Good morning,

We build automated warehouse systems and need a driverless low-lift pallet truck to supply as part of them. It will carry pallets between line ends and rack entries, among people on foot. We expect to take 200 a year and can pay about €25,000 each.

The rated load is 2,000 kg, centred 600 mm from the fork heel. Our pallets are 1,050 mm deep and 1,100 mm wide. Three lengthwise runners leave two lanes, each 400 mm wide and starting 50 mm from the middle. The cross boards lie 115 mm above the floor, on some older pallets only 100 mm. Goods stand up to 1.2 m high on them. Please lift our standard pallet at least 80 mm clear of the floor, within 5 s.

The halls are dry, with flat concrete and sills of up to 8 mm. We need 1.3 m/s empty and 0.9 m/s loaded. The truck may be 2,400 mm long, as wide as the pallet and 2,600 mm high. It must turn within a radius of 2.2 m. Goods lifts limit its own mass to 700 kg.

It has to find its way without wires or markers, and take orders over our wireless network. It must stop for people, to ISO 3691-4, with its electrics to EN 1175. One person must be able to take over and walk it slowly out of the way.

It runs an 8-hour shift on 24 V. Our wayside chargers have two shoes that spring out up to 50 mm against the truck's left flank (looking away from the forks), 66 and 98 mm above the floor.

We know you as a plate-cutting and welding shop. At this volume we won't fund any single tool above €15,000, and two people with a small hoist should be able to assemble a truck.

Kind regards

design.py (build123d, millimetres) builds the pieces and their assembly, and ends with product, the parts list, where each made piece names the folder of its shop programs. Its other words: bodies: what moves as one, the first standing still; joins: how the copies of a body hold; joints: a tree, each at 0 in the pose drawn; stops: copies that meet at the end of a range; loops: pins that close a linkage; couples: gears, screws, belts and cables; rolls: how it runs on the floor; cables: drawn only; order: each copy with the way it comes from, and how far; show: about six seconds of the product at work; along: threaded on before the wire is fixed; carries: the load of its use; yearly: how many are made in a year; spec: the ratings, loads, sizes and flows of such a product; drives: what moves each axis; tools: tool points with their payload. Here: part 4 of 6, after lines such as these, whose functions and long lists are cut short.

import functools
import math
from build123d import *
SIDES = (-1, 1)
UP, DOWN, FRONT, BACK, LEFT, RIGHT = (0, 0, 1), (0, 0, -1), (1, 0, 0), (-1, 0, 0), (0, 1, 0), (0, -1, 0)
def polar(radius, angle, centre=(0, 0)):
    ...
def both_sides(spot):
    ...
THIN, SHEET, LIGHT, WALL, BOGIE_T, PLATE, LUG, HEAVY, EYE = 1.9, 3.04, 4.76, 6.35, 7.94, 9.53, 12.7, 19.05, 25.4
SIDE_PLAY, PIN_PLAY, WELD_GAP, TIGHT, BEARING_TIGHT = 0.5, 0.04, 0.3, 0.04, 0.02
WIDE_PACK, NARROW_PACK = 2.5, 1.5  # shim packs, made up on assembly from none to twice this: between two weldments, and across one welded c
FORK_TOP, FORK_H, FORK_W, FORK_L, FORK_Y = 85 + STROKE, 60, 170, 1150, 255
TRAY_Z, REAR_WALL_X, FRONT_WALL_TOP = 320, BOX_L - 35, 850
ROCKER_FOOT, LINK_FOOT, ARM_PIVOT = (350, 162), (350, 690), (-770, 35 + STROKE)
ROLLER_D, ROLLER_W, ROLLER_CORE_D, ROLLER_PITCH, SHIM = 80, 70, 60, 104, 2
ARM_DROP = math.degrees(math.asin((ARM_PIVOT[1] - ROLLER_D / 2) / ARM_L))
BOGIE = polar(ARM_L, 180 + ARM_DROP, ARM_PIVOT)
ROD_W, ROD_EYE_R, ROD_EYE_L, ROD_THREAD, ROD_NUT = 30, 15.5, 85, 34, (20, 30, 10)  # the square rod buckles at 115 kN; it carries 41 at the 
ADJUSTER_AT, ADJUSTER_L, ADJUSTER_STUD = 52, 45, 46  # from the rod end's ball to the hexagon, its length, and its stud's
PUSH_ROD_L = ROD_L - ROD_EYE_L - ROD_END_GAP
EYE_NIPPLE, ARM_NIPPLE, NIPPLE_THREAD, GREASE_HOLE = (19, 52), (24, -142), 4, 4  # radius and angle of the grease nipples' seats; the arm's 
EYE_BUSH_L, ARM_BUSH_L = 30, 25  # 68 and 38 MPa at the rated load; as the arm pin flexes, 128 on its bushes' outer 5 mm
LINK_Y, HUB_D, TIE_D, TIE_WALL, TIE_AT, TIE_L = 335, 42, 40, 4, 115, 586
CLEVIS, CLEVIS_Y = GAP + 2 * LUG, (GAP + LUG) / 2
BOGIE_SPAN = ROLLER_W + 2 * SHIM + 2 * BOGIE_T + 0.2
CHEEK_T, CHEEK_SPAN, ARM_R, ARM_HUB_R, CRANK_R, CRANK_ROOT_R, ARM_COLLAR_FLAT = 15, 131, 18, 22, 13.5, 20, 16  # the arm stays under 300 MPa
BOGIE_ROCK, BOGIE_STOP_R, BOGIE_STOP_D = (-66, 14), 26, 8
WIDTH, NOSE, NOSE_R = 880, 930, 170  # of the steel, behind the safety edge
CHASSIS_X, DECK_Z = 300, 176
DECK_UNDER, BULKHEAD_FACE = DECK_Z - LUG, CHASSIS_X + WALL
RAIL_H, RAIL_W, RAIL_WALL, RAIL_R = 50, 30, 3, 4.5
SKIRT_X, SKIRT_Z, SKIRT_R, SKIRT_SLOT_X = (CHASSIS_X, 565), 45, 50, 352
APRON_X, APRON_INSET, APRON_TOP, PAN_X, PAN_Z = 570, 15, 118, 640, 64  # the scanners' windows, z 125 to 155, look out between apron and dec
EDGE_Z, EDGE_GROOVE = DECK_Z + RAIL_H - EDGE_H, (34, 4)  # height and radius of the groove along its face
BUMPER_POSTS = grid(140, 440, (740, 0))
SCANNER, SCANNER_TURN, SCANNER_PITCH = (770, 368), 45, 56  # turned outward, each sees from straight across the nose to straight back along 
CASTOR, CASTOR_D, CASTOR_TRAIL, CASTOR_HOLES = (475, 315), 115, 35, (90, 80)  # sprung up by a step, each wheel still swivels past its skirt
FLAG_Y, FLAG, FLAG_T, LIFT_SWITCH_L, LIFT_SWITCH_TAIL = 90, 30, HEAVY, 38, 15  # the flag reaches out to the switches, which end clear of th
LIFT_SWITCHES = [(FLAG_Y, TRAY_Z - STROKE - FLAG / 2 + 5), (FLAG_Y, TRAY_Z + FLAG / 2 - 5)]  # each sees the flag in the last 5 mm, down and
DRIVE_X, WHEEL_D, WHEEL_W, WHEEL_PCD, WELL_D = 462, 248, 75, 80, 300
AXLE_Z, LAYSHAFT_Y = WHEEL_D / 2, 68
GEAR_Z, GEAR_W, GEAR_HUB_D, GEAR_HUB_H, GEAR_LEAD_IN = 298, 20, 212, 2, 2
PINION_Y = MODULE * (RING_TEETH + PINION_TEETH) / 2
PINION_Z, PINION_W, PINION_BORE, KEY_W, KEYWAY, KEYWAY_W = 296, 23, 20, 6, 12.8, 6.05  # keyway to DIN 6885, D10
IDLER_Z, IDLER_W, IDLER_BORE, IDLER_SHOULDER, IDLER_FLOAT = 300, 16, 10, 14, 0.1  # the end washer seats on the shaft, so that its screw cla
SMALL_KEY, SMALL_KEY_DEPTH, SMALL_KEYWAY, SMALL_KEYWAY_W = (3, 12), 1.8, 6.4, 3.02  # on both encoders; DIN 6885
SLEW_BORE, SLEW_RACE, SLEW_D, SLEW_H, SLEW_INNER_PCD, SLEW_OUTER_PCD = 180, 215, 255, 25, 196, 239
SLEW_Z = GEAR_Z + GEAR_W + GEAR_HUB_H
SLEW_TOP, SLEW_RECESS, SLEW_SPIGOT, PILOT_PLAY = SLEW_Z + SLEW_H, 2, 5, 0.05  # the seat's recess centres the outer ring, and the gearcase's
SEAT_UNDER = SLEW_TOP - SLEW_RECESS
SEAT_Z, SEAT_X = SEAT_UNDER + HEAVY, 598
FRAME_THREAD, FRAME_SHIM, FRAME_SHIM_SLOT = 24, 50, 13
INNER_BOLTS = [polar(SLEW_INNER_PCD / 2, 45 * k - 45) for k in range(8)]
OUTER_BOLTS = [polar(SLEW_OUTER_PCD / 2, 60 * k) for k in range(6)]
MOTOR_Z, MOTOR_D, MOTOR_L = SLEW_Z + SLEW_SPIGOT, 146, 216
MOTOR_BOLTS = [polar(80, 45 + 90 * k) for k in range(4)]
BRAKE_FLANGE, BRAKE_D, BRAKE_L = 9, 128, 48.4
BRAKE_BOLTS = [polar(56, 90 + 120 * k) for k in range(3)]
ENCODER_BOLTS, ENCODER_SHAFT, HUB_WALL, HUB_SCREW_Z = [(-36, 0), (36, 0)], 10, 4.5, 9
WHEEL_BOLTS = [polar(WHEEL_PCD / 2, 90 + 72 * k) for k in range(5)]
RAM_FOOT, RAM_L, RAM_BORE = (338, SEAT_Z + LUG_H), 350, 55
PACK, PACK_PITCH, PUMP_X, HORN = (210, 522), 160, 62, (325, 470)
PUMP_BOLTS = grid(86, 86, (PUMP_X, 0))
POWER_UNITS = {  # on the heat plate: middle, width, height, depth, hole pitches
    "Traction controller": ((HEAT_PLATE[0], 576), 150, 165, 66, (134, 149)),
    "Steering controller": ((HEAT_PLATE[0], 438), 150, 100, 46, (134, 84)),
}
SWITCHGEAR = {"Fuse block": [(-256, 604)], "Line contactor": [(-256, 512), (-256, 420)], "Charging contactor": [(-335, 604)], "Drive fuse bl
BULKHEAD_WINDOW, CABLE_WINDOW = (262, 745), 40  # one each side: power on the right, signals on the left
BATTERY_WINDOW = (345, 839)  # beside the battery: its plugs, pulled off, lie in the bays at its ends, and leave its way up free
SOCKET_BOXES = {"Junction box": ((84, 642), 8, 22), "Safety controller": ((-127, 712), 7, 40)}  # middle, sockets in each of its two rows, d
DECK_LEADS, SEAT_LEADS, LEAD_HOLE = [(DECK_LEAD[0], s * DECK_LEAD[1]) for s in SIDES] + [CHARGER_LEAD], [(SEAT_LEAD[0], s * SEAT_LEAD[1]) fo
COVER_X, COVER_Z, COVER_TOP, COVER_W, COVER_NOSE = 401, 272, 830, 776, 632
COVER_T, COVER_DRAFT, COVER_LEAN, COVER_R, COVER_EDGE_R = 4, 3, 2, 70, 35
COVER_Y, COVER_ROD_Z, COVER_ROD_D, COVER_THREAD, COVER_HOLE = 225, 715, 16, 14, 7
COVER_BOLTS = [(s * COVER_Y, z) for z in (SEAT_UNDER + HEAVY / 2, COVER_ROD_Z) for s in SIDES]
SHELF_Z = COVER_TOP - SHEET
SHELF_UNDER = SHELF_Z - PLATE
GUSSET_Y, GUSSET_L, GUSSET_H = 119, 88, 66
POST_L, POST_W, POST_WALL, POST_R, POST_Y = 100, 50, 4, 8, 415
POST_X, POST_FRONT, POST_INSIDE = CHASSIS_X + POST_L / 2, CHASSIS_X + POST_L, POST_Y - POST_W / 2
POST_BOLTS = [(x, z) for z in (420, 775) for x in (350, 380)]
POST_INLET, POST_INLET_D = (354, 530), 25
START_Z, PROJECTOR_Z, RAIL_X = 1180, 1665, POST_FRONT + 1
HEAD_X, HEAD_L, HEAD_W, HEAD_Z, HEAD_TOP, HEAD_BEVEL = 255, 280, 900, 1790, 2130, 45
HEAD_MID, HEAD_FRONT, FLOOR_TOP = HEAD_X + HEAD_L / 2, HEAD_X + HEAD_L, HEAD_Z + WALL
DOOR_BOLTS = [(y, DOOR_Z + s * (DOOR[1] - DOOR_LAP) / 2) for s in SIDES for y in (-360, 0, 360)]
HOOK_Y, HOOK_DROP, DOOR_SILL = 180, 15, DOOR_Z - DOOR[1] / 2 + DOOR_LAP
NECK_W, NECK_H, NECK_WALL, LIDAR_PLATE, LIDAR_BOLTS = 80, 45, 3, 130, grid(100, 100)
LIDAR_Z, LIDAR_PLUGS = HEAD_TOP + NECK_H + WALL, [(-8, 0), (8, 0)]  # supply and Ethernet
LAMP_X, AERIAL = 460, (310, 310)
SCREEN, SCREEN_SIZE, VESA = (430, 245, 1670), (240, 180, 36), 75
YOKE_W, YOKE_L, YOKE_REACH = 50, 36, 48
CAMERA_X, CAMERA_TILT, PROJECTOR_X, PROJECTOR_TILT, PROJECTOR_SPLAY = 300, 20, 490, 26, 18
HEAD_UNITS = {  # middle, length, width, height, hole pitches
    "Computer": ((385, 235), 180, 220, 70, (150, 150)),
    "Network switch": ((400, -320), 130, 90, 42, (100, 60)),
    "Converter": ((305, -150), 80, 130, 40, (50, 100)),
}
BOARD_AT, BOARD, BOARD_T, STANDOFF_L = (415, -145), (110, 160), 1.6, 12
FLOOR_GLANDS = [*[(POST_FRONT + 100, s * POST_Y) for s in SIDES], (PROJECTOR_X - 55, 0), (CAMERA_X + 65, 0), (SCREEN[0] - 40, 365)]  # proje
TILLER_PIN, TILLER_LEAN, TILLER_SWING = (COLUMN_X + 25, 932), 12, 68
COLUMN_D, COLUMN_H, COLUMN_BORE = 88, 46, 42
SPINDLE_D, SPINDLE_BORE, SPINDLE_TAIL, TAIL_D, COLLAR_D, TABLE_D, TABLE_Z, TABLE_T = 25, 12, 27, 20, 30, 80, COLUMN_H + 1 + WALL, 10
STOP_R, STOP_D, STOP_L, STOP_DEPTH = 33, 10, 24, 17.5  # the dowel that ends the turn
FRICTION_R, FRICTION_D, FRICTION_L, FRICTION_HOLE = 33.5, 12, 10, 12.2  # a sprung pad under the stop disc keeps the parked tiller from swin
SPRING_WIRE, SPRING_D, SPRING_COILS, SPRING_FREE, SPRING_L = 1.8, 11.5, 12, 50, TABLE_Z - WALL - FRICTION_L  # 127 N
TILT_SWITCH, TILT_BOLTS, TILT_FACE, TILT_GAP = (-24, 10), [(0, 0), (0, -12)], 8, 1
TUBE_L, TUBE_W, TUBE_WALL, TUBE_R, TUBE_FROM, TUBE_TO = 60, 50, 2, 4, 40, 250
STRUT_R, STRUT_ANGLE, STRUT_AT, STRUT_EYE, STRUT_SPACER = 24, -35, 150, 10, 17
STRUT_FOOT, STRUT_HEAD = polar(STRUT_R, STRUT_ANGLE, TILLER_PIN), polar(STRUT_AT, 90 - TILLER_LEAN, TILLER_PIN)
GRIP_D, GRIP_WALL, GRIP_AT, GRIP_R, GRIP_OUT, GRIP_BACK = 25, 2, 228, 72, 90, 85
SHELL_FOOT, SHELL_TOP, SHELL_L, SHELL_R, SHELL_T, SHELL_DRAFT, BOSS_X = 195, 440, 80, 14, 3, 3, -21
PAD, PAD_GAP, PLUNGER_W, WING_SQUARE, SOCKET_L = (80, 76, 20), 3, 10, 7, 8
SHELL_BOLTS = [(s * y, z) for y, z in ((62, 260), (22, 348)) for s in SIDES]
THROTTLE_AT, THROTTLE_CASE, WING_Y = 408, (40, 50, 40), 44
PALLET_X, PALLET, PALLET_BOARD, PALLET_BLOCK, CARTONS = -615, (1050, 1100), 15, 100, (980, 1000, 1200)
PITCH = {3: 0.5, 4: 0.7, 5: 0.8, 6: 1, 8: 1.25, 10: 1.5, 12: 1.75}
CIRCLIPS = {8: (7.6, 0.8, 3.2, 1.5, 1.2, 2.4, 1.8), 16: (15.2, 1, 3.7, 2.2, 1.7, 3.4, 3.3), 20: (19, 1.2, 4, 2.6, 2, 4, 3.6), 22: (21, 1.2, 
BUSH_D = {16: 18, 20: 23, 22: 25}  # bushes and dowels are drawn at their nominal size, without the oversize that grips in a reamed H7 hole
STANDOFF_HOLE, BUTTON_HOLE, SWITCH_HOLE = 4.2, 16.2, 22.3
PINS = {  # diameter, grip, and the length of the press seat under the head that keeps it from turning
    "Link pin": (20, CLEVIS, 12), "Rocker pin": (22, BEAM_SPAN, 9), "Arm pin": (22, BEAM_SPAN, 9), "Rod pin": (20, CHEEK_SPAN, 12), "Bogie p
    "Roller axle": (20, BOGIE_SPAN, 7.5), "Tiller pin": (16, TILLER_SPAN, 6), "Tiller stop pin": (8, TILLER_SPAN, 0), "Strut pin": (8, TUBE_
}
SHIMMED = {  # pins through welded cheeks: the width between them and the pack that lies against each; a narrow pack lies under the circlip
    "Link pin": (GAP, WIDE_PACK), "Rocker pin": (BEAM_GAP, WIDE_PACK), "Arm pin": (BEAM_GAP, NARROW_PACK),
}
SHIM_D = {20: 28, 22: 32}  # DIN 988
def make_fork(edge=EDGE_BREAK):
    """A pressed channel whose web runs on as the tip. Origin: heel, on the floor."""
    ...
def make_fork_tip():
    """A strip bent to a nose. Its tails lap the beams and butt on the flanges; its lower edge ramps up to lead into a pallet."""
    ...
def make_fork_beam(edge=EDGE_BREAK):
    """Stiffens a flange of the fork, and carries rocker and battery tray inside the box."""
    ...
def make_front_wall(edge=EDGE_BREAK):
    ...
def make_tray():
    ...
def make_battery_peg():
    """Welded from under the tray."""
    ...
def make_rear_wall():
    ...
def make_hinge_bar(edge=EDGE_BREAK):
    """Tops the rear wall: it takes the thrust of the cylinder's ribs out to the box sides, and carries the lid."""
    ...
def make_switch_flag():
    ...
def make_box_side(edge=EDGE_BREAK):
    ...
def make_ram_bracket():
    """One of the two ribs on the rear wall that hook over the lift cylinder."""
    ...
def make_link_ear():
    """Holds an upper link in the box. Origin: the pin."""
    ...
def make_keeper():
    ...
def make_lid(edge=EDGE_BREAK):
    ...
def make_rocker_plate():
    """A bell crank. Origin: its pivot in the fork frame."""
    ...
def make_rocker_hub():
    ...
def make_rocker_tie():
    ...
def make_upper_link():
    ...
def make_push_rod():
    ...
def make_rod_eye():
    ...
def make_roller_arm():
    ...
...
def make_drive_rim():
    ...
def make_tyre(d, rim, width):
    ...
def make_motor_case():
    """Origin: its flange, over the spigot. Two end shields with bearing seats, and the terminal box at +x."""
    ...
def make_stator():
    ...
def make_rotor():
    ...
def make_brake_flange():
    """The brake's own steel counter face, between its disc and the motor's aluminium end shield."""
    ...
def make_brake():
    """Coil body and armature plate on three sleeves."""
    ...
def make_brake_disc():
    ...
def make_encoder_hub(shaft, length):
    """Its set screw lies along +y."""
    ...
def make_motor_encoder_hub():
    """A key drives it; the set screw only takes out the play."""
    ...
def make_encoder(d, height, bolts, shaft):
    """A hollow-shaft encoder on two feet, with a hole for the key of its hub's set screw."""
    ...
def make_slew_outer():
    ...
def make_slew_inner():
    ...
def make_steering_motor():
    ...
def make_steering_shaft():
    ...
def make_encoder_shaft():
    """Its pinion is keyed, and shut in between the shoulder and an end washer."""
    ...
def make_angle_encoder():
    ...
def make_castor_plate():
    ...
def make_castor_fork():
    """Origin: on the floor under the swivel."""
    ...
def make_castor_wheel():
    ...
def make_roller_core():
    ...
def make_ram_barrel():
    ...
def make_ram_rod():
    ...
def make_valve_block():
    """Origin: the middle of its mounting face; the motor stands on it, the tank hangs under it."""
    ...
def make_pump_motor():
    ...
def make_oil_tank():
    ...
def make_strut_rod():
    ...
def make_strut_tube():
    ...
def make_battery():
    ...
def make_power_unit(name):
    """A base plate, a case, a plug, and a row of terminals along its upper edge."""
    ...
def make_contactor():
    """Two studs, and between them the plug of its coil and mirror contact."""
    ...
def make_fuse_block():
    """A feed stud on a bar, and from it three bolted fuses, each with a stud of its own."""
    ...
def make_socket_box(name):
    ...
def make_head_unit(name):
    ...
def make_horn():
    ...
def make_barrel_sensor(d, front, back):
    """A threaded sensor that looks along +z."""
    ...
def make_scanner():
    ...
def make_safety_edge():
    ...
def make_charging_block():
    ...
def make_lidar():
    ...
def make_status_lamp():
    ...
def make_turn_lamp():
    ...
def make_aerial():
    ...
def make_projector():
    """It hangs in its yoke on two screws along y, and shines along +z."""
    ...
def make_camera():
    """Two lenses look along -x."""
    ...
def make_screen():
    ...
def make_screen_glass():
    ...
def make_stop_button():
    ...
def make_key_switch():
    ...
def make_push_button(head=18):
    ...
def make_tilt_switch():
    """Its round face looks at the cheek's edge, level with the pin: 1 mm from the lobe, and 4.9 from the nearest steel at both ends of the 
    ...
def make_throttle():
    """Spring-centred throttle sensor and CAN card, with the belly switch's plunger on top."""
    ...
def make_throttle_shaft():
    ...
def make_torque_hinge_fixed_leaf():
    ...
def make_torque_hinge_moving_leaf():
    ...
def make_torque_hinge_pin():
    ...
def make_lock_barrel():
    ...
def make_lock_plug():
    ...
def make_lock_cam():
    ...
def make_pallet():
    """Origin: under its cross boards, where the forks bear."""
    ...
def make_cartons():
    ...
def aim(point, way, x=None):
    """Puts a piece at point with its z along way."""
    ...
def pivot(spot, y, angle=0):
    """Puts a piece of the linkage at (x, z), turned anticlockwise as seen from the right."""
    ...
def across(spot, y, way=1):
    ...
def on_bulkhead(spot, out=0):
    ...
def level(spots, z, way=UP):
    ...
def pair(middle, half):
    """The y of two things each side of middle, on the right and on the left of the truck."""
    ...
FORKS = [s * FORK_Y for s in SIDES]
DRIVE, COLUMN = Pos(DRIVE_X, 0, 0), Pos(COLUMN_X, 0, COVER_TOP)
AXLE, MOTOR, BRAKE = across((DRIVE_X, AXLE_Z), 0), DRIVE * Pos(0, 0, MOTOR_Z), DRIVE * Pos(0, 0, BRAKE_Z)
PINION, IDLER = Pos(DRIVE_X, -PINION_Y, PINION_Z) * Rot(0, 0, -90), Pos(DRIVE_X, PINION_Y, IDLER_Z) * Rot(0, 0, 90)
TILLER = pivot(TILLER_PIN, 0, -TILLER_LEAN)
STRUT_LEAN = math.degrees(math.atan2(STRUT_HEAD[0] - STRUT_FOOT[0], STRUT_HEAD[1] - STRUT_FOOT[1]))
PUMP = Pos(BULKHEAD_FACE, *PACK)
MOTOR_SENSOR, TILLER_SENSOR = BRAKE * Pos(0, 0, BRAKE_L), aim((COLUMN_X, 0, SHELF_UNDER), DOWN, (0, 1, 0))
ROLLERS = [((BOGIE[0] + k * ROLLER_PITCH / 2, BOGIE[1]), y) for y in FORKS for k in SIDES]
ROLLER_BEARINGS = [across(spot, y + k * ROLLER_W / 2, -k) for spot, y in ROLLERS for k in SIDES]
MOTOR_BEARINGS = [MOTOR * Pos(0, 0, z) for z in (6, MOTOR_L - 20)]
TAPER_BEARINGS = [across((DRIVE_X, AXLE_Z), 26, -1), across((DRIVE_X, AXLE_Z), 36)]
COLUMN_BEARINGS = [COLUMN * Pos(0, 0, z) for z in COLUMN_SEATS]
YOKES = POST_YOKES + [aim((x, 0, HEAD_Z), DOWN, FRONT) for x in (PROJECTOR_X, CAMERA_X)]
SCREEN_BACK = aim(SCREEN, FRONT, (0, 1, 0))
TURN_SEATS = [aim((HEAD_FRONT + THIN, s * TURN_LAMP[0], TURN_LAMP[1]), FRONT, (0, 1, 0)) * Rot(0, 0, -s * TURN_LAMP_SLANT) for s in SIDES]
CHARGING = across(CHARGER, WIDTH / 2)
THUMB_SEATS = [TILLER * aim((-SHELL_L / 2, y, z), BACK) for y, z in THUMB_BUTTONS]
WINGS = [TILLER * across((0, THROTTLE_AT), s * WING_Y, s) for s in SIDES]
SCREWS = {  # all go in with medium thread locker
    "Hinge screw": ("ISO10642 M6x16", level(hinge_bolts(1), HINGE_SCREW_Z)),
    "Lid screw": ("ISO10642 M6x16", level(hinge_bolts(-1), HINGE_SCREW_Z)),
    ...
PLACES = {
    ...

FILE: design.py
    "Bogie bush": [across(BOGIE, y + k * (CHEEK_SPAN / 2 - 2), -k) for y in FORKS for k in SIDES],

    "Bogie stop": [across(polar(BOGIE_STOP_R, ARM_DROP, BOGIE), y + k * CHEEK_SPAN / 2, -k) for y in FORKS for k in SIDES],
    "Bogie plate": [pivot(BOGIE, y) for y in pair(FORK_Y, (BOGIE_SPAN - BOGIE_T) / 2)],
    **dict.fromkeys(("Load roller", "Roller core"), [across(spot, y) for spot, y in ROLLERS]),
    **dict.fromkeys(("Roller inner ring", "Roller outer ring"), ROLLER_BEARINGS),
    "Roller shim": [at * Pos(0, 0, -SHIM) for at in ROLLER_BEARINGS],
    "Deck": [Pos(0, 0, DECK_UNDER)],
    "Rail": [Pos(0, 0, DECK_Z + RAIL_H / 2)],
    "Right skirt": [Pos(0, (WALL - WIDTH) / 2, 0)],
    "Left skirt": [Pos(0, (WIDTH - WALL) / 2, 0)],
    "Skirt stay": [Pos(SKIRT_X[1] - WALL / 2, 0, 0) * Rot(0, 0, 90 - 90 * s) for s in SIDES],
    **dict.fromkeys(("Coaming", "Tread plate"), [Pos(0, 0, DECK_Z)]),
    "Web": [Pos(0, y, 0) for y in FORKS],
    "Drive seat": [Pos(DRIVE_X, 0, SEAT_UNDER)],
    "Seat rib": [Pos(BULKHEAD_FACE, 0, 0)],
    "Frame shim": [Pos(x, y, DECK_Z) * Rot(0, 0, -math.copysign(90, y)) for x, y in frame_feet()],
    "Lug": [pivot(RAM_FOOT, s * CLEVIS_Y) for s in SIDES] + [pivot(LINK_FOOT, y, -90) for y in pair(LINK_Y, CLEVIS_Y)],
    "Deck grommet": level(DECK_LEADS, DECK_UNDER),
    "Seat grommet": level(SEAT_LEADS, SEAT_UNDER),
    "Wall grommet": [aim((REAR_WALL_X, *spot), FRONT) for spot in both_sides(BATTERY_WINDOW)],
    "Bulkhead grommet": [aim((CHASSIS_X, *spot), FRONT) for spot in both_sides(BULKHEAD_WINDOW)],
    "Post grommet": [across(POST_INLET, s * (POST_INSIDE - WALL), s) for s in SIDES],
    "Shelf": [Pos(0, 0, SHELF_UNDER)],
    "Shelf gusset": [Pos(BULKHEAD_FACE, s * GUSSET_Y, SHELF_UNDER) for s in SIDES],
    "Console": [Pos(0, 0, SHELF_Z)],
    "Cover rod": [on_bulkhead((s * COVER_Y, COVER_ROD_Z)) for s in SIDES],
    "Cover": [Pos(COVER_X, 0, COVER_Z)],
    "Cover washer": [aim((SEAT_X + COVER_T, *spot), FRONT) for spot in COVER_BOLTS],
    "Bumper pan": [Pos(0, 0, PAN_Z)],
    "Bumper post": level(BUMPER_POSTS, PAN_Z + LIGHT),
    "Scanner": [Pos(SCANNER[0], s * SCANNER[1], PAN_Z + LIGHT) * Rot(0, 0, s * SCANNER_TURN) for s in SIDES],
    "Charging block": [CHARGING],
    "Castor plate": [Pos(CASTOR[0], s * CASTOR[1], DECK_UNDER) for s in SIDES],
    "Castor fork": [Pos(CASTOR[0], s * CASTOR[1], 0) for s in SIDES],
    "Castor wheel": [across((CASTOR[0] - CASTOR_TRAIL, CASTOR_D / 2), s * CASTOR[1]) for s in SIDES],
    **dict.fromkeys(("Gearcase", "Input pinion"), [DRIVE]),
    "Layshaft": [Pos(DRIVE_X, LAYSHAFT_Y, 0)],
    **dict.fromkeys(("Wheel shaft", "Drive rim", "Drive tyre"), [AXLE]),
    **dict.fromkeys(("Taper cup", "Taper cone"), TAPER_BEARINGS),
    "Shaft seal": [AXLE * Pos(0, 0, -2)],
    "Ring gear": [Pos(DRIVE_X, 0, GEAR_Z)],
    "Steering stop": [Pos(DRIVE_X, 0, SLEW_TOP)],
    **dict.fromkeys(("Slew outer ring", "Slew inner ring"), [Pos(DRIVE_X, 0, SLEW_Z)]),
    **dict.fromkeys(("Motor case", "Stator", "Rotor"), [MOTOR]),
    **dict.fromkeys(("Motor inner ring", "Motor outer ring"), MOTOR_BEARINGS),
    **dict.fromkeys(("Brake flange", "Brake", "Brake disc"), [BRAKE]),
    "Brake clip": [BRAKE * Pos(0, 0, 20.1)],
    "Key": [BRAKE * key_seat(10), PINION * key_seat(PINION_W / 2)],
    **dict.fromkeys(("Motor encoder", "Motor encoder hub"), [MOTOR_SENSOR]),
    "Hub screw": [at * across((0, HUB_SCREW_Z), shaft / 2 + 4) for at, shaft in ((MOTOR_SENSOR, ENCODER_SHAFT), (TILLER_SENSOR, TAIL_D))],
    "Steering motor": [Pos(DRIVE_X, -PINION_Y, SEAT_Z)],
    **dict.fromkeys(("Steering shaft", "Steering pinion"), [PINION]),
    "Pinion washer": [PINION * Pos(0, 0, -2)],
    "Angle encoder": [Pos(DRIVE_X, PINION_Y, SEAT_Z)],
    **dict.fromkeys(("Encoder shaft", "Encoder pinion"), [IDLER]),
    "Encoder key": [MOTOR_SENSOR * small_key_seat(HUB_SCREW_Z), IDLER * small_key_seat(IDLER_W / 2)],
    "Encoder washer": [IDLER * aim((0, 0, -IDLER_FLOAT), DOWN)],
    **dict.fromkeys(("Ram barrel", "Ram rod"), [pivot(RAM_FOOT, 0)]),
    **dict.fromkeys(("Valve block", "Pump motor", "Oil tank"), [PUMP]),
    "Horn": [on_bulkhead(HORN)],
    **{name: [on_bulkhead(box[0]) * Rot(0, 0, turn)] for (name, box), turn in zip(SOCKET_BOXES.items(), (0, 90))},
    **{name: [on_bulkhead(spot) for spot in spots] for name, spots in SWITCHGEAR.items()},
    "Heat plate": [Pos(BULKHEAD_FACE, 0, 0)],
    **{name: [on_bulkhead(unit[0], PLATE)] for name, unit in POWER_UNITS.items()},
    "Lift switch": [aim((CHASSIS_X, *spot), BACK) for spot in LIFT_SWITCHES],
    "Lift switch nut": [on_bulkhead(spot) for spot in LIFT_SWITCHES],
    "Stop button": level(switch_spots()[:2], COVER_TOP),
    "Stop button nut": level(switch_spots()[:2], SHELF_Z, DOWN),
    "Key switch": level(switch_spots()[2:], COVER_TOP),
    "Key switch nut": level(switch_spots()[2:], SHELF_Z, DOWN),
    "Right post": [Pos(POST_X, -POST_Y, DECK_Z + LUG)],
    "Left post": [Pos(POST_X, POST_Y, DECK_Z + LUG)],
    "Weld boss": [*[at for s in SIDES for at in [across(spot, s * POST_INSIDE, s) for spot in POST_BOLTS] + [aim((POST_FRONT, s * POST_Y, PROJECTOR_Z), BACK)]],
                  *[aim((BULKHEAD_FACE, *spot), BACK) for spot in pack_bolts()], *level([(PROJECTOR_X, 0), (CAMERA_X, 0)], HEAD_Z)],
    "Post plug": [Pos(POST_X, s * POST_Y, z) for s in SIDES for z in (DECK_Z, HEAD_Z - LUG)],
    "Haunch": [Pos(POST_FRONT, s * (POST_INSIDE + POST_R + WALL / 2), 0) for s in SIDES],
    "Start button": [aim((POST_FRONT, -POST_Y, START_Z), FRONT)],
    "Head floor": [Pos(0, 0, HEAD_Z)],
    "Head back": [Pos(HEAD_X, 0, 0)],
    "Head frame": [Pos(HEAD_FRONT - THIN, 0, 0)],
    "Head door": [Pos(HEAD_FRONT, 0, 0)],
    "Door hook": [Pos(HEAD_FRONT, s * HOOK_Y, DOOR_SILL) for s in SIDES],
    "Turn lamp": TURN_SEATS,
    "Turn lamp nut": [at * aim((0, 0, -THIN), DOWN) for at in TURN_SEATS],
    "Door nut": [aim((HEAD_FRONT - THIN, *spot), BACK) for spot in DOOR_BOLTS],
    "Lidar neck": [Pos(HEAD_MID, 0, HEAD_TOP)],
    "Lidar plate": [Pos(HEAD_MID, 0, HEAD_TOP + NECK_H)],
    "Lidar": [Pos(HEAD_MID, 0, LIDAR_Z)],
    "Status lamp": [lamp_seat(s).location for s in SIDES],
    "Lamp nut": [lamp_seat(s).location * aim((0, 0, -THIN), DOWN) for s in SIDES],
    "Aerial": level([(AERIAL[0], s * AERIAL[1]) for s in SIDES], HEAD_TOP),
    "Aerial nut": level([(AERIAL[0], s * AERIAL[1]) for s in SIDES], HEAD_TOP - THIN, DOWN),
    **{name: [Pos(*unit[0], FLOOR_TOP)] for name, unit in HEAD_UNITS.items()},
    "Gland": level(FLOOR_GLANDS, FLOOR_TOP),
    "Standoff": level(board_bolts(), HEAD_Z),
    "Safety board": [Pos(*BOARD_AT, HEAD_Z + STANDOFF_L)],
    "Yoke": YOKES,
    "Projector": [at * Pos(0, 0, YOKE_REACH) * Rot(0, tilt, 0) for at, tilt in zip(YOKES, (90, 90, PROJECTOR_TILT))],
    "Camera": [YOKES[3] * Pos(0, 0, YOKE_REACH) * Rot(0, CAMERA_TILT, 0)],
    "Screen bracket": [Pos(SCREEN)],
    **dict.fromkeys(("Screen", "Screen glass"), [SCREEN_BACK]),
    **dict.fromkeys(("Column", "Spindle"), [COLUMN]),
    **dict.fromkeys(("Column inner ring", "Column outer ring"), COLUMN_BEARINGS),
    "Spindle clip": [COLUMN * Pos(0, 0, spindle_groove()[0] + 0.05)],
    "Column stop": [COLUMN * Pos(-STOP_R, 0, COLUMN_H - STOP_DEPTH)],
    "Stop disc": [COLUMN * Pos(0, 0, TABLE_Z - WALL)],
    "Friction spring": [COLUMN * Pos(FRICTION_R, 0, 0)],
    "Friction pad": [COLUMN * Pos(FRICTION_R, 0, SPRING_L)],
    **dict.fromkeys(("Tiller sensor", "Tiller sensor hub"), [TILLER_SENSOR]),
    "Tilt switch": [COLUMN * Pos(*TILT_SWITCH, TABLE_Z + TABLE_T)],
    "Tiller lug": [pivot(TILLER_PIN, s * (STRUT_EYE + HEAVY + 1) / 2) for s in SIDES],
    "Tiller bush": [across(TILLER_PIN, s * (TUBE_W / 2 - 2), -s) for s in SIDES],
    "Tiller cheek": [TILLER * Pos(0, s * (TUBE_W + WALL) / 2, 0) for s in SIDES],
    **dict.fromkeys(("Tiller arm", "Upper shell", "Lower shell"), [TILLER]),
    "Grip": [TILLER * Pos(0, s * TUBE_W / 2, GRIP_AT) * Rot(0, 0, 90 - 90 * s) for s in SIDES],
    **dict.fromkeys(("Strut rod", "Strut tube"), [pivot(STRUT_FOOT, 0, -STRUT_LEAN)]),
    "Strut spacer": [across(STRUT_HEAD, s * (STRUT_EYE / 2 + SIDE_PLAY), s) for s in SIDES],
    "Shell screw": [TILLER * aim((BOSS_X + SHELL_T, y, z), FRONT) for y, z in SHELL_BOLTS],
    "Thumb button": THUMB_SEATS,
    "Thumb button nut": [at * aim((0, 0, -SHELL_T), DOWN) for at in THUMB_SEATS],
    "Throttle": [TILLER * Pos(0, 0, THROTTLE_AT)],
    "Throttle shaft": [TILLER * across((0, THROTTLE_AT), 0)],
    "Wing": WINGS,
    "Belly pad": [TILLER * Pos(0, 0, SHELL_TOP + PAD_GAP)],
    "Pallet": [Pos(PALLET_X, 0, FORK_TOP)],
    "Cartons": [Pos(PALLET_X, 0, FORK_TOP + 2 * PALLET_BOARD)],
    "Safety edge": [Pos(0, 0, EDGE_Z)],
    **dict.fromkeys(("Front wall", "Rear wall", "Lid", "Bulkhead", "Apron", "Hood"), [Pos()]),
}


def copies(name, piece):
    return [place * piece for place in PLACES[name]]


def screws(name):
    return copies(name, make_screw(SCREWS[name][0]))


def pins(name):
    return copies(name, make_pin(name))


def clips(name):
    return copies(f"{name} clip", make_circlip(PINS[name][0]))


def side_shims(name):
    return copies(f"{name} side shim", make_ring(SHIM_D[PINS[name][0]], PINS[name][0], SHIMMED[name][1]))


def end_shims(name):
    return copies(f"{name} end shim", make_ring(SHIM_D[PINS[name][0]], PINS[name][0], NARROW_PACK))


def bushes(name, d, length):
    return copies(name, make_ring(BUSH_D[d], d, length))


if __name__ == "__main__":
    assembly = Compound(children=[
        *copies("Fork", make_fork()),  # Fork
        *copies("Fork tip", make_fork_tip()),  # Fork tip
        *copies("Fork beam", make_fork_beam()),  # Fork beam
        *copies("Tray", make_tray()),  # Tray
        *copies("Battery peg", make_battery_peg()),  # Battery peg
        *copies("Box side", make_box_side()),  # Box side
        *copies("Access plug", make_access_plug()),  # Access plug
        *copies("Ram bracket", make_ram_bracket()),  # Ram bracket
        *copies("Link ear", make_link_ear()),  # Link ear
        *copies("Keeper", make_keeper()),  # Keeper
        *copies("Hinge bar", make_hinge_bar()),  # Hinge bar
        *copies("Switch flag", make_switch_flag()),  # Switch flag
        *copies("Fixed leaf", make_torque_hinge_fixed_leaf()),  # Fixed leaf
        *copies("Lid leaf", make_torque_hinge_moving_leaf()),  # Lid leaf
        *copies("Hinge pin", make_torque_hinge_pin()),  # Hinge pin
        *copies("Lid nut", make_clinch_nut(6)),  # Lid nut
        *copies("Lock barrel", make_lock_barrel()),  # Lock barrel
        *copies("Lock plug", make_lock_plug()),  # Lock plug
        *copies("Lock cam", make_lock_cam()),  # Lock cam
        *copies("Lock nut", make_nut(19, 22, 3)),  # Lock nut
        *copies("Battery", make_battery()),  # Battery
        *copies("Fork sensor", make_barrel_sensor(18, 0, 40)),  # Fork sensor
        *copies("Fork sensor nut", make_nut(18, 24, 4)),  # Fork sensor nut
        *copies("Rocker plate", make_rocker_plate()),  # Rocker plate
        *copies("Rocker hub", make_rocker_hub()),  # Rocker hub
        *copies("Rocker tie", make_rocker_tie()),  # Rocker tie
        *copies("Tie plug", make_tie_plug()),  # Tie plug
        *bushes("Rocker bush", 22, 25),  # Rocker bush
        *copies("Upper link", make_upper_link()),  # Upper link
        *bushes("Link bush", 20, 25),  # Link bush
        *bushes("Web bush", 20, 25),  # Web bush
        *copies("Rod eye", make_rod_eye()),  # Rod eye
        *copies("Eye bush", make_greased_bush(20, EYE_BUSH_L)),  # Eye bush
        *copies("Eye nipple", make_grease_nipple()),  # Eye nipple
        *copies("Push rod", make_push_rod()),  # Push rod
        *copies("Rod end", make_rod_end()),  # Rod end
        *copies("Rod end ball", make_rod_end_ball()),  # Rod end ball
        *copies("Adjuster", make_adjuster()),  # Adjuster
        *copies("Rod nut", make_nut(*ROD_NUT)),  # Rod nut
        *copies("Rod end nut", make_nut(*ROD_NUT)),  # Rod end nut
        *copies("Roller arm", make_roller_arm()),  # Roller arm
        *copies("Arm bush", make_greased_bush(22, ARM_BUSH_L)),  # Arm bush
        *copies("Arm nipple", make_grease_nipple()),  # Arm nipple
        *bushes("Bogie bush", 20, 15),  # Bogie bush
        *copies("Bogie stop", make_stud(BOGIE_STOP_D, 0, 28)),  # Bogie stop
        *copies("Bogie plate", make_bogie_plate()),  # Bogie plate
        *copies("Load roller", make_tyre(ROLLER_D, ROLLER_CORE_D, ROLLER_W)),  # Load roller
        *copies("Roller core", make_roller_core()),  # Roller core
        *copies("Roller inner ring", make_inner_ring(6204)),  # Roller inner ring
        *copies("Roller outer ring", make_outer_ring(6204)),  # Roller outer ring
        *copies("Roller shim", make_ring(28, 20, SHIM)),  # Roller shim
        *copies("Deck", make_deck()),  # Deck
        *copies("Rail", make_rail()),  # Rail
        *copies("Right skirt", make_right_skirt()),  # Right skirt
        *copies("Left skirt", make_left_skirt()),  # Left skirt
        *copies("Skirt stay", make_skirt_stay()),  # Skirt stay
        *copies("Coaming", make_coaming()),  # Coaming
        *copies("Tread plate", make_tread_plate()),  # Tread plate
        *copies("Web", make_web()),  # Web
        *copies("Drive seat", make_drive_seat()),  # Drive seat
        *copies("Seat rib", make_seat_rib()),  # Seat rib
        *copies("Frame shim", make_frame_shim()),  # Frame shim
        *copies("Lug", make_lug()),  # Lug
        *copies("Deck grommet", make_grommet(LEAD_HOLE, LUG)),  # Deck grommet
        *copies("Seat grommet", make_grommet(LEAD_HOLE, HEAVY)),  # Seat grommet
        *copies("Wall grommet", make_grommet(CABLE_WINDOW, WALL)),  # Wall grommet
        *copies("Bulkhead grommet", make_grommet(CABLE_WINDOW, WALL)),  # Bulkhead grommet
        *copies("Post grommet", make_grommet(POST_INLET_D, WALL + POST_WALL)),  # Post grommet
        *copies("Shelf", make_shelf()),  # Shelf
        *copies("Shelf gusset", make_shelf_gusset()),  # Shelf gusset
        *copies("Console", make_console()),  # Console
        *copies("Cover rod", make_cover_rod()),  # Cover rod
        *copies("Cover", make_cover()),  # Cover
        *copies("Cover washer", make_ring(12, 6.4, 1.6)),  # Cover washer
        *copies("Bumper pan", make_bumper_pan()),  # Bumper pan
        *copies("Bumper post", make_bumper_post()),  # Bumper post
        *copies("Scanner", make_scanner()),  # Scanner
        *copies("Charging block", make_charging_block()),  # Charging block
        *copies("Castor plate", make_castor_plate()),  # Castor plate
        *copies("Castor fork", make_castor_fork()),  # Castor fork
        *copies("Castor wheel", make_castor_wheel()),  # Castor wheel
        *copies("Gearcase", make_gearcase()),  # Gearcase
        *copies("Input pinion", make_input_pinion()),  # Input pinion
        *copies("Layshaft", make_layshaft()),  # Layshaft
        *copies("Wheel shaft", make_wheel_shaft()),  # Wheel shaft
        *copies("Drive rim", make_drive_rim()),  # Drive rim
        *copies("Drive tyre", make_tyre(WHEEL_D, 200, WHEEL_W)),  # Drive tyre
        *copies("Taper cup", make_taper_cup()),  # Taper cup
        *copies("Taper cone", make_taper_cone()),  # Taper cone
        *copies("Shaft seal", make_ring(62, 45.05, 8)),  # Shaft seal
        *copies("Ring gear", make_ring_gear()),  # Ring gear
        *copies("Steering stop", make_steering_stop()),  # Steering stop
        *copies("Slew outer ring", make_slew_outer()),  # Slew outer ring
        *copies("Slew inner ring", make_slew_inner()),  # Slew inner ring
        *copies("Motor case", make_motor_case()),  # Motor case
        *copies("Stator", make_stator()),  # Stator
        *copies("Rotor", make_rotor()),  # Rotor
        *copies("Motor inner ring", make_inner_ring(6204)),  # Motor inner ring
        *copies("Motor outer ring", make_outer_ring(6204)),  # Motor outer ring
        *copies("Brake flange", make_brake_flange()),  # Brake flange
        *copies("Brake", make_brake()),  # Brake
        *copies("Brake disc", make_brake_disc()),  # Brake disc
        *copies("Brake clip", make_circlip(20)),  # Brake clip
        *copies("Key", make_key()),  # Key
        *copies("Motor encoder", make_encoder(58, 34, ENCODER_BOLTS[1][0], ENCODER_SHAFT)),  # Motor encoder
        *copies("Motor encoder hub", make_motor_encoder_hub()),  # Motor encoder hub
        *copies("Hub screw", make_stud(3, -4, 0)),  # Hub screw
        *copies("Steering motor", make_steering_motor()),  # Steering motor
        *copies("Steering shaft", make_steering_shaft()),  # Steering shaft
        *copies("Steering pinion", make_steering_pinion()),  # Steering pinion
        *copies("Pinion washer", make_ring(26, 6.4, 2)),  # Pinion washer
        *copies("Angle encoder", make_angle_encoder()),  # Angle encoder
        *copies("Encoder shaft", make_encoder_shaft()),  # Encoder shaft
        *copies("Encoder pinion", make_encoder_pinion()),  # Encoder pinion
        *copies("Encoder key", make_key(*SMALL_KEY)),  # Encoder key
        *copies("Encoder washer", make_ring(16, 4.3, 1.5)),  # Encoder washer
        *copies("Ram barrel", make_ram_barrel()),  # Ram barrel
        *copies("Ram rod", make_ram_rod()),  # Ram rod
        *copies("Valve block", make_valve_block()),  # Valve block
        *copies("Pump motor", make_pump_motor()),  # Pump motor
        *copies("Oil tank", make_oil_tank()),  # Oil tank
        *copies("Horn", make_horn()),  # Horn
        *copies("Junction box", make_socket_box("Junction box")),  # Junction box
        *copies("Safety controller", make_socket_box("Safety controller")),  # Safety controller
        *copies("Heat plate", make_heat_plate()),  # Heat plate
        *copies("Traction controller", make_power_unit("Traction controller")),  # Traction controller
        *copies("Steering controller", make_power_unit("Steering controller")),  # Steering controller
        *copies("Line contactor", make_contactor()),  # Line contactor
        *copies("Charging contactor", make_contactor()),  # Charging contactor
        *copies("Fuse block", make_fuse_block()),  # Fuse block
        *copies("Drive fuse block", make_fuse_block()),  # Drive fuse block
        *copies("Lift switch", make_barrel_sensor(12, LIFT_SWITCH_L, LIFT_SWITCH_TAIL)),  # Lift switch
        *copies("Lift switch nut", make_nut(12, 17, 4)),  # Lift switch nut
        *copies("Stop button", make_stop_button()),  # Stop button
        *copies("Stop button nut", make_nut(22, 27, 5)),  # Stop button nut
        *copies("Key switch", make_key_switch()),  # Key switch
        *copies("Key switch nut", make_nut(22, 27, 5)),  # Key switch nut
        *copies("Right post", make_right_post()),  # Right post
        *copies("Left post", make_left_post()),  # Left post
        *copies("Weld boss", make_weld_boss()),  # Weld boss
        *copies("Post plug", make_post_plug()),  # Post plug
        *copies("Haunch", make_haunch()),  # Haunch
        *copies("Start button", make_push_button(24)),  # Start button
        *copies("Head floor", make_head_floor()),  # Head floor
        *copies("Head back", make_head_back()),  # Head back
        *copies("Head frame", make_head_frame()),  # Head frame
        *copies("Head door", make_head_door()),  # Head door
        *copies("Door hook", make_door_hook()),  # Door hook
        *copies("Turn lamp", make_turn_lamp()),  # Turn lamp
        *copies("Turn lamp nut", make_nut(16, 22, 4)),  # Turn lamp nut
        *copies("Door nut", make_clinch_nut(5)),  # Door nut
        *copies("Lidar neck", make_lidar_neck()),  # Lidar neck
        *copies("Lidar plate", make_lidar_plate()),  # Lidar plate
        *copies("Lidar", make_lidar()),  # Lidar
        *copies("Status lamp", make_status_lamp()),  # Status lamp
        *copies("Lamp nut", make_nut(22, 27, 5)),  # Lamp nut
        *copies("Aerial", make_aerial()),  # Aerial
        *copies("Aerial nut", make_nut(10, 14, 4)),  # Aerial nut
        *copies("Computer", make_head_unit("Computer")),  # Computer
        *copies("Network switch", make_head_unit("Network switch")),  # Network switch
        *copies("Converter", make_head_unit("Converter")),  # Converter
        *copies("Gland", make_gland()),  # Gland
        *copies("Standoff", make_ring(STANDOFF_HOLE, 3, STANDOFF_L)),  # Standoff
        *copies("Safety board", make_board()),  # Safety board
        *copies("Yoke", make_yoke()),  # Yoke
        *copies("Projector", make_projector()),  # Projector
        *copies("Camera", make_camera()),  # Camera

        *copies("Screen bracket", make_screen_bracket()),  # Screen bracket
        *copies("Screen", make_screen()),  # Screen
        *copies("Screen glass", make_screen_glass()),  # Screen glass
        *copies("Column", make_column()),  # Column
        *copies("Spindle", make_spindle()),  # Spindle
        *copies("Column inner ring", make_inner_ring(6005)),  # Column inner ring
        *copies("Column outer ring", make_outer_ring(6005)),  # Column outer ring
        *copies("Spindle clip", make_circlip(SPINDLE_D)),  # Spindle clip
        *copies("Column stop", make_stud(STOP_D, 0, STOP_L)),  # Column stop
        *copies("Stop disc", make_stop_disc()),  # Stop disc
        *copies("Friction spring", make_friction_spring()),  # Friction spring
        *copies("Friction pad", make_friction_pad()),  # Friction pad
        *copies("Tiller sensor", make_encoder(50, 14, 34, TAIL_D)),  # Tiller sensor
        *copies("Tiller sensor hub", make_encoder_hub(TAIL_D, 14)),  # Tiller sensor hub
        *copies("Tilt switch", make_tilt_switch()),  # Tilt switch
        *copies("Tiller lug", make_tiller_lug()),  # Tiller lug
        *bushes("Tiller bush", 16, 15),  # Tiller bush
        *copies("Tiller cheek", make_tiller_cheek()),  # Tiller cheek
        *copies("Tiller arm", make_tiller_arm()),  # Tiller arm
        *copies("Upper shell", make_upper_shell()),  # Upper shell
        *copies("Lower shell", make_lower_shell()),  # Lower shell
        *copies("Grip", make_grip()),  # Grip
        *copies("Strut rod", make_strut_rod()),  # Strut rod
        *copies("Strut tube", make_strut_tube()),  # Strut tube
        *copies("Strut spacer", make_ring(13, 8.2, STRUT_SPACER)),  # Strut spacer
        *copies("Shell screw", make_tapping_screw()),  # Shell screw
        *copies("Thumb button", make_push_button()),  # Thumb button
        *copies("Thumb button nut", make_nut(16, 18, 3)),  # Thumb button nut
        *copies("Throttle", make_throttle()),  # Throttle
        *copies("Throttle shaft", make_throttle_shaft()),  # Throttle shaft
        *copies("Wing", make_wing()),  # Wing
        *copies("Belly pad", make_belly_pad()),  # Belly pad
        *copies("Pallet", make_pallet()),  # Pallet
        *copies("Cartons", make_cartons()),  # Cartons
        *copies("Front wall", make_front_wall()),  # Front wall
        *copies("Rear wall", make_rear_wall()),  # Rear wall
        *copies("Lid", make_lid()),  # Lid
        *copies("Bulkhead", make_bulkhead()),  # Bulkhead
        *copies("Apron", make_apron()),  # Apron
        *copies("Safety edge", make_safety_edge()),  # Safety edge
        *copies("Hood", make_hood()),  # Hood
        *screws("Hinge screw"),  # Hinge screw
        *screws("Lid screw"),  # Lid screw
        *screws("Castor screw"),  # Castor screw
        *screws("Bumper screw"),  # Bumper screw
        *screws("Scanner screw"),  # Scanner screw
        *screws("Charger screw"),  # Charger screw
        *screws("Frame screw"),  # Frame screw
        *screws("Web screw"),  # Web screw
        *screws("Slew screw"),  # Slew screw
        *screws("Gear screw"),  # Gear screw
        *screws("Stop screw"),  # Stop screw
        *screws("Motor screw"),  # Motor screw
        *screws("Brake screw"),  # Brake screw
        *screws("Encoder screw"),  # Encoder screw
        *screws("Wheel screw"),  # Wheel screw
        *screws("Seat screw"),  # Seat screw
        *screws("Pinion screw"),  # Pinion screw
        *screws("Encoder pinion screw"),  # Encoder pinion screw
        *screws("Pack screw"),  # Pack screw
        *screws("Pump screw"),  # Pump screw
        *screws("Horn screw"),  # Horn screw
        *screws("Junction screw"),  # Junction screw
        *screws("Switchgear screw"),  # Switchgear screw
        *screws("Heat plate screw"),  # Heat plate screw
        *screws("Controller screw"),  # Controller screw
        *screws("Cover screw"),  # Cover screw
        *screws("Console screw"),  # Console screw
        *screws("Column screw"),  # Column screw
        *screws("Tiller sensor screw"),  # Tiller sensor screw
        *screws("Tilt switch screw"),  # Tilt switch screw
        *screws("Wing screw"),  # Wing screw
        *screws("Pad screw"),  # Pad screw
        *screws("Post screw"),  # Post screw
        *screws("Foot screw"),  # Foot screw
        *screws("Head screw"),  # Head screw
        *screws("Door screw"),  # Door screw
        *screws("Computer screw"),  # Computer screw
        *screws("Board screw"),  # Board screw
        *screws("Lidar screw"),  # Lidar screw
        *screws("Yoke screw"),  # Yoke screw
        *screws("Pivot screw"),  # Pivot screw
        *screws("Screen screw"),  # Screen screw
        *screws("Bracket screw"),  # Bracket screw
        *pins("Link pin"),  # Link pin
        *pins("Rocker pin"),  # Rocker pin
        *pins("Arm pin"),  # Arm pin
        *pins("Rod pin"),  # Rod pin
        *pins("Bogie pin"),  # Bogie pin
        *pins("Roller axle"),  # Roller axle
        *pins("Tiller pin"),  # Tiller pin
        *pins("Tiller stop pin"),  # Tiller stop pin
        *pins("Strut pin"),  # Strut pin
        *clips("Link pin"),  # Link pin clip
        *clips("Rocker pin"),  # Rocker pin clip
        *clips("Arm pin"),  # Arm pin clip
        *clips("Rod pin"),  # Rod pin clip
        *clips("Bogie pin"),  # Bogie pin clip
        *clips("Roller axle"),  # Roller axle clip
        *clips("Tiller pin"),  # Tiller pin clip
        *clips("Tiller stop pin"),  # Tiller stop pin clip
        *clips("Strut pin"),  # Strut pin clip
        *side_shims("Link pin"),  # Link pin side shim
        *side_shims("Rocker pin"),  # Rocker pin side shim
        *side_shims("Arm pin"),  # Arm pin side shim
        *end_shims("Link pin"),  # Link pin end shim
        *end_shims("Rocker pin"),  # Rocker pin end shim
        *end_shims("Arm pin"),  # Arm pin end shim
    ])


# ---------------------------------------------------------------- the product

def every(*names):
    """All copies of these pieces; a name that has its number stands for itself."""
    return [copy for name in names for copy in ([f"{name}-{k + 1}" for k in range(len(PLACES[name]))] if name in PLACES else [name])]


def share(k, parts, *names):
    """The k-th of so many equal shares of each piece's copies."""
    return [copy for name in names for copy in every(name)[k * len(PLACES[name]) // parts:(k + 1) * len(PLACES[name]) // parts]]


def pinned(name, *numbers):
    """These pins, or all, with their shims and circlips."""
    count = len(PLACES[name])
    return [copy for k in numbers or range(1, count + 1) for copy in share(k - 1, count, name, f"{name} side shim", f"{name} end shim", f"{name} clip")]


def join(how, first, second):
    """Joins the copies of two pieces in turn; where one has fewer, each of its copies takes a share of the other's."""
    a, b = every(first), every(second)
    count = max(len(a), len(b))
    return [[a[k * len(a) // count], b[k * len(b) // count], how] for k in range(count)]


def made(material, finish, *names):
    return {name: {"folder": name.lower().replace(" ", "_"), "material": material, "finish": finish} for name in names}


def bought(title, finish, grams, material="mild steel S235", threads=(), **more):
    return {"bought": title, "finish": finish, "grams": grams, "material": material, **({"threads": list(threads)} if threads else {}), **more}


def thread(d, start, end, pitch=None, male=False):
    return {"male": male, "d": d, "pitch": pitch or PITCH[d], "from": list(start), "to": list(end)}


def tapped(d, spots, z0, z1):
    return [thread(d, (*spot, z0), (*spot, z1)) for spot in spots]


def panel_part(name, nut, title, finish, grams, d, pitch, depth, height):
    """A part on a threaded barrel, and its nut."""
    return {name: bought(title, finish, grams, "PC", [thread(d, (0, 0, 0), (0, 0, -depth), pitch, True)]), nut: bought(title, "nickel", round(d * height / 24, 1), "brass C360", [thread(d, (0, 0, 0), (0, 0, height), pitch)])}


S235, S355, DC01, ALUMINIUM, HARD = "mild steel S235", "structural steel S355", "steel DC01", "aluminium A380", "bearing steel 100Cr6"
GREY, BLACK, ORANGE = "#3b404d paint", "#1b1c20 paint", "#e9502a paint"
GEARBOX = "helical and spiral bevel wheel gearbox 26:1, 1200 kg, on taper roller bearings 30207"
TRACTION_MOTOR = "AC traction motor 24 V 1.5 kW, 3000 rpm, 4.8 N m, on ball bearings 6204"
SPRING_BRAKE = "spring-applied brake 23 N m, 24 V, bore 20, 128 x 48.4, on its 9 mm steel friction flange"
STEERING_MOTOR = "servo gear motor 24 V 400 W, 3000 rpm, with planetary reducer 50:1 and encoder"
ANGLE_ENCODER = "absolute multi-turn safety encoder 58 mm, PL d, keyed shaft, CANopen Safety, 24 V"
MOTOR_ENCODER, TILLER_ENCODER = "hollow-shaft safety encoder 58 mm, PL d, sine and cosine, 1024 lines, keyed bore, 24 V", "hollow-shaft angle encoder 50 mm, bore 20, 24 V"
SLEWING_RING, DRIVE_WHEEL = "sealed slewing ring bearing 180 x 255 x 25", "polyurethane drive wheel 248 x 75 on a five-hole iron rim"
RAM, POWER_PACK = "single-acting hydraulic cylinder 55/40 x 120, eye ends for 20 mm pins, 180 bar", "gear pump 5 l/min, 140 bar, in a block with check, relief and 24 V lowering valves and a 120 bar overload switch"
SPRUNG_CASTOR, ROD_END = "sprung swivel castor, top plate 116 x 106, 115 x 50 polyurethane, 400 kg", "heavy-duty rod end M20 x 1.5 left-hand, steel on steel with grease nipple, bore 20, 73 kN"
LOAD_ROLLER = "polyurethane load roller 80 x 70 on a steel core, 700 kg"
GAS_SPRING, THROTTLE = "gas spring with eyes 8/18, stroke 40, length 165, 400 N", "tiller throttle unit: spring-centred potentiometer, belly switch and CAN card, 24 V"
HINGE, CAM_LOCK, TOUCH_SCREEN = "torque hinge 60 x 60, left, 3 N m, for M6", "cam lock 19 x 18, cam 40", "touch screen 10 inch, 24 V 8 W, VESA 75"

PIECES = {
    **made(S355, GREY, "Fork", "Fork tip", "Fork beam", "Ram bracket", "Hinge bar", "Link ear", "Web", "Drive seat", "Seat rib", "Lug"),
    **made(S235, GREY, "Front wall", "Tray", "Battery peg", "Rear wall", "Box side", "Keeper", "Switch flag", "Deck", "Rail", "Right skirt", "Left skirt", "Skirt stay", "Coaming", "Bulkhead", "Shelf", "Shelf gusset", "Cover rod",
           "Apron", "Bumper pan", "Bumper post"),
    **made(S355, BLACK, "Rocker plate", "Rocker hub", "Rocker tie", "Upper link", "Rod eye", "Tiller lug", "Tiller cheek", "Spindle", "Stop disc"),
    **made(S235, BLACK, "Right post", "Left post", "Post plug", "Weld boss", "Haunch", "Head floor", "Lidar neck", "Lidar plate", "Yoke", "Screen bracket", "Tiller arm", "Grip"),
    **made(DC01, BLACK, "Hood", "Head back", "Head frame", "Head door", "Door hook"),
    **made(DC01, ORANGE, "Lid", "Console"),
    **made(DC01, "#8d9096 paint", "Tread plate"),
    **made(S355, "zinc steel", "Bogie plate", "Steering stop"),
    **made("alloy steel 42CrMo4", BLACK, "Roller arm"),
    **made("alloy steel 42CrMo4", "blackened steel", "Ring gear", "Steering pinion", *PINS),
    "Arm pin": made("alloy steel 42CrMo4", "blackened steel", "Rocker pin")["Rocker pin"],  # one part serves both
    **made("acetal (POM)", "white plastic", "Encoder pinion", "Friction pad"),
    **made("spring steel", "spring steel", "Friction spring"),
    **made("aluminium 6061-T6", "aluminium", "Heat plate"),
    **made("aluminium 6061-T6", "black anodised", "Column"),
    **made("ABS", "#f05a26 plastic", "Cover"),
    **made("PA6-GF30", "#26272b plastic", "Upper shell", "Lower shell"),
    **made("PA6-GF30", "#b8352a plastic", "Wing", "Belly pad"),
    **made("FR4", "green", "Safety board"),
    "Push rod": {**made(S355, BLACK, "Push rod")["Push rod"], "threads": [thread(20, (0, 0, PUSH_ROD_L), (0, 0, PUSH_ROD_L - ROD_THREAD), 1.5)]},
    **{name: {"bought": title, "finish": "blackened steel"} for name, (title, _) in SCREWS.items()},
    **{name: bought(f"shaft circlip DIN 471 {d} x {CIRCLIPS[d][1]}, groove {CIRCLIPS[d][0]} x {CIRCLIPS[d][1] + 0.1:.1f}", "blackened spring steel", round(d * d / 320, 1), "spring steel")
       for name, d in [*((f"{pin} clip", size[0]) for pin, size in PINS.items()), ("Brake clip", 20), ("Spindle clip", SPINDLE_D)]},
    **{name: bought(f"wrapped composite bush {d} x {BUSH_D[d]} x {length}", "bronze", round(d * length / 27)) for name, d, length in
       (("Rocker bush", 22, 25), ("Link bush", 20, 25), ("Web bush", 20, 25), ("Bogie bush", 20, 15), ("Tiller bush", 16, 15))},
    **{name: bought(f"wrapped steel bush with a pocketed POM lining and a grease hole, {d} x {BUSH_D[d]} x {length}, 140 MPa", "bronze", round(d * length / 27)) for name, d, length in (("Eye bush", 20, EYE_BUSH_L), ("Arm bush", 22, ARM_BUSH_L))},
    **dict.fromkeys(("Eye nipple", "Arm nipple"), bought("flush grease nipple DIN 3405 M6", "zinc steel", 2, threads=[thread(6, (0, 0, 0), (0, 0, -NIPPLE_THREAD), male=True)])),
    **{name: {"bought": title} for name, title in {
        "Roller inner ring": "BEARING 6204", "Roller outer ring": "BEARING 6204", "Column inner ring": "BEARING 6005", "Column outer ring": "BEARING 6005", "Lid nut": "CLINCH M6", "Door nut": "CLINCH M5",
        "Standoff": f"STANDOFF M3x{STANDOFF_L}", "Rod nut": "ISO4035 M20x1.5", "Cover washer": "ISO7089 M6", "Hub screw": "ISO4026 M3x4", "Column stop": f"ISO2338 {STOP_D}x{STOP_L}", "Bogie stop": f"ISO2338 {BOGIE_STOP_D}x28",
        "Shell screw": "TAPPING 4.2x19"}.items()},
    "Roller shim": bought("shim ring DIN 988 20 x 28 x 2", "steel", 5),
    **{f"{name} {place} shim": bought(f"pack of shim rings DIN 988 {PINS[name][0]} x {SHIM_D[PINS[name][0]]} x {pack}", "steel", round(SHIM_D[PINS[name][0]] ** 2 * pack / 320, 1))
       for name, (_, side) in SHIMMED.items() for place, pack in (("side", side), ("end", NARROW_PACK))},
    "Frame shim": bought(f"pack of slotted machine shims {FRAME_SHIM} x {FRAME_SHIM} x {NARROW_PACK}, slot {FRAME_SHIM_SLOT}", "stainless steel", 24, "stainless steel 304"),
    "Strut spacer": bought(f"nylon spacer 8.2 x 13 x {STRUT_SPACER}", "white plastic", 2, "PA6"),
    "Pinion washer": bought("shaft end washer 6.4 x 26 x 2", "zinc steel", 8),
    "Encoder washer": bought("shaft end washer 4.3 x 16 x 1.5", "zinc steel", 2),
    "Encoder key": bought("parallel key DIN 6885 A 3 x 3 x 12", "steel", 0.8, "steel C45"),
    "Key": bought("parallel key DIN 6885 A 6 x 6 x 20", "steel", 5, "steel C45"),
    "Rod end": bought(ROD_END, "zinc steel", 250, threads=[thread(20, (0, 0, -78), (0, 0, -31), 1.5, True)]),
    "Rod end nut": bought("left-hand thin nut M20 x 1.5", "zinc steel", 36, threads=[thread(20, (0, 0, 0), (0, 0, ROD_NUT[2]), 1.5)]),
    "Adjuster": bought("double adjuster M20 x 1.5, left-hand socket and right-hand stud, hexagon 30", "zinc steel", 305, "alloy steel 42CrMo4",
                       [thread(20, (0, 0, 0), (0, 0, -ROD_THREAD), 1.5), thread(20, (0, 0, -ADJUSTER_L - ADJUSTER_STUD), (0, 0, -ADJUSTER_L), 1.5, True)]),
    "Rod end ball": bought(ROD_END, "chrome", 94, HARD),
    "Load roller": bought(LOAD_ROLLER, "#b5442c plastic", 190, "TPU"),
    "Roller core": bought(LOAD_ROLLER, "steel", 740),
    "Castor plate": bought(SPRUNG_CASTOR, "zinc steel", 1200),
    "Castor fork": bought(SPRUNG_CASTOR, "zinc steel", 1700),
    "Castor wheel": bought(SPRUNG_CASTOR, "#b5442c plastic", 1600, "TPU"),
    "Drive rim": bought(DRIVE_WHEEL, "dark grey paint", 4800, "cast iron"),
    "Drive tyre": bought(DRIVE_WHEEL, "#b5442c plastic", 1550, "TPU"),
    "Gearcase": bought(GEARBOX, "dark grey paint", 14500, "cast iron", tapped(8, INNER_BOLTS, GEAR_Z, GEAR_Z - 16) + tapped(6, MOTOR_BOLTS, MOTOR_Z, MOTOR_Z - 14)),
    "Input pinion": bought(GEARBOX, "steel", 140, HARD),
    "Layshaft": bought(GEARBOX, "steel", 1650, HARD),
    "Wheel shaft": bought(GEARBOX, "steel", 3000, HARD, tapped(12, WHEEL_BOLTS, -18, -4)),
    "Taper cup": bought(GEARBOX, "steel", 106, HARD),
    "Taper cone": bought(GEARBOX, "steel", 220, HARD),
    "Shaft seal": bought(GEARBOX, "black rubber", 20, "rubber NBR"),
    "Slew outer ring": bought(SLEWING_RING, "steel", 2600, HARD, tapped(8, OUTER_BOLTS, SLEW_H, 0)),
    "Slew inner ring": bought(SLEWING_RING, "steel", 2100, HARD),
    "Motor case": bought(TRACTION_MOTOR, "aluminium", 3200, ALUMINIUM, tapped(6, BRAKE_BOLTS, MOTOR_L, MOTOR_L - 16)),
    "Stator": bought(TRACTION_MOTOR, "copper", 8200, "electrical steel M400-50A"),
    "Rotor": bought(TRACTION_MOTOR, "steel", 4600, "electrical steel M400-50A"),
    "Motor inner ring": bought(TRACTION_MOTOR, "steel", 36, HARD),
    "Motor outer ring": bought(TRACTION_MOTOR, "steel", 70, HARD),
    "Brake": bought(SPRING_BRAKE, "zinc steel", 2344, threads=tapped(4, ENCODER_BOLTS, BRAKE_L, BRAKE_L - 10)),
    "Brake flange": bought(SPRING_BRAKE, "steel", 810, "steel C45"),
    "Brake disc": bought(SPRING_BRAKE, "black plastic", 255),
    "Motor encoder": bought(MOTOR_ENCODER, "black plastic", 200, ALUMINIUM),
    "Motor encoder hub": bought(MOTOR_ENCODER, "steel", 35, threads=[thread(3, (0, ENCODER_SHAFT / 2, HUB_SCREW_Z), (0, ENCODER_SHAFT / 2 + HUB_WALL, HUB_SCREW_Z))]),
    "Steering motor": bought(STEERING_MOTOR, BLACK, 4100, ALUMINIUM),
    "Steering shaft": bought(STEERING_MOTOR, "steel", 260, "steel C45", tapped(6, [(0, 0)], 0.5, 17)),
    "Angle encoder": bought(ANGLE_ENCODER, "aluminium", 550, ALUMINIUM),
    "Encoder shaft": bought(ANGLE_ENCODER, "steel", 75, threads=tapped(4, [(0, 0)], -IDLER_FLOAT, 11)),
    "Ram barrel": bought(RAM, BLACK, 2400),
    "Ram rod": bought(RAM, "chrome", 2200, "steel C45"),
    "Valve block": bought(POWER_PACK, "aluminium", 3000, ALUMINIUM, tapped(6, PUMP_BOLTS, 22, -22)),
    "Pump motor": bought("DC pump motor 24 V 1.2 kW with two insulated terminals and a start contactor", "zinc steel", 6200),
    "Oil tank": bought("oil tank 0.8 l with flange and filler", "white plastic", 450, "HDPE"),
    "Battery": bought("lithium iron phosphate battery 24 V 210 Ah in a steel case, with management board, thermistors, fuse and plug", "#1f5a48 paint", 85000),
    "Traction controller": bought("AC motor controller 24 V 200 A with safe torque off, CAN", "black plastic", 1700, ALUMINIUM),
    "Steering controller": bought("servo steering controller 24 V 60 A with safe torque off, CAN", "black plastic", 800, ALUMINIUM),
    "Line contactor": bought("line contactor 24 V 200 A with mirror contact", "#8a6a3c plastic", 600, "PA6-GF30 V0"),
    "Charging contactor": bought("charging contactor 24 V 125 A with mirror contact", "#8a6a3c plastic", 480, "PA6-GF30 V0"),
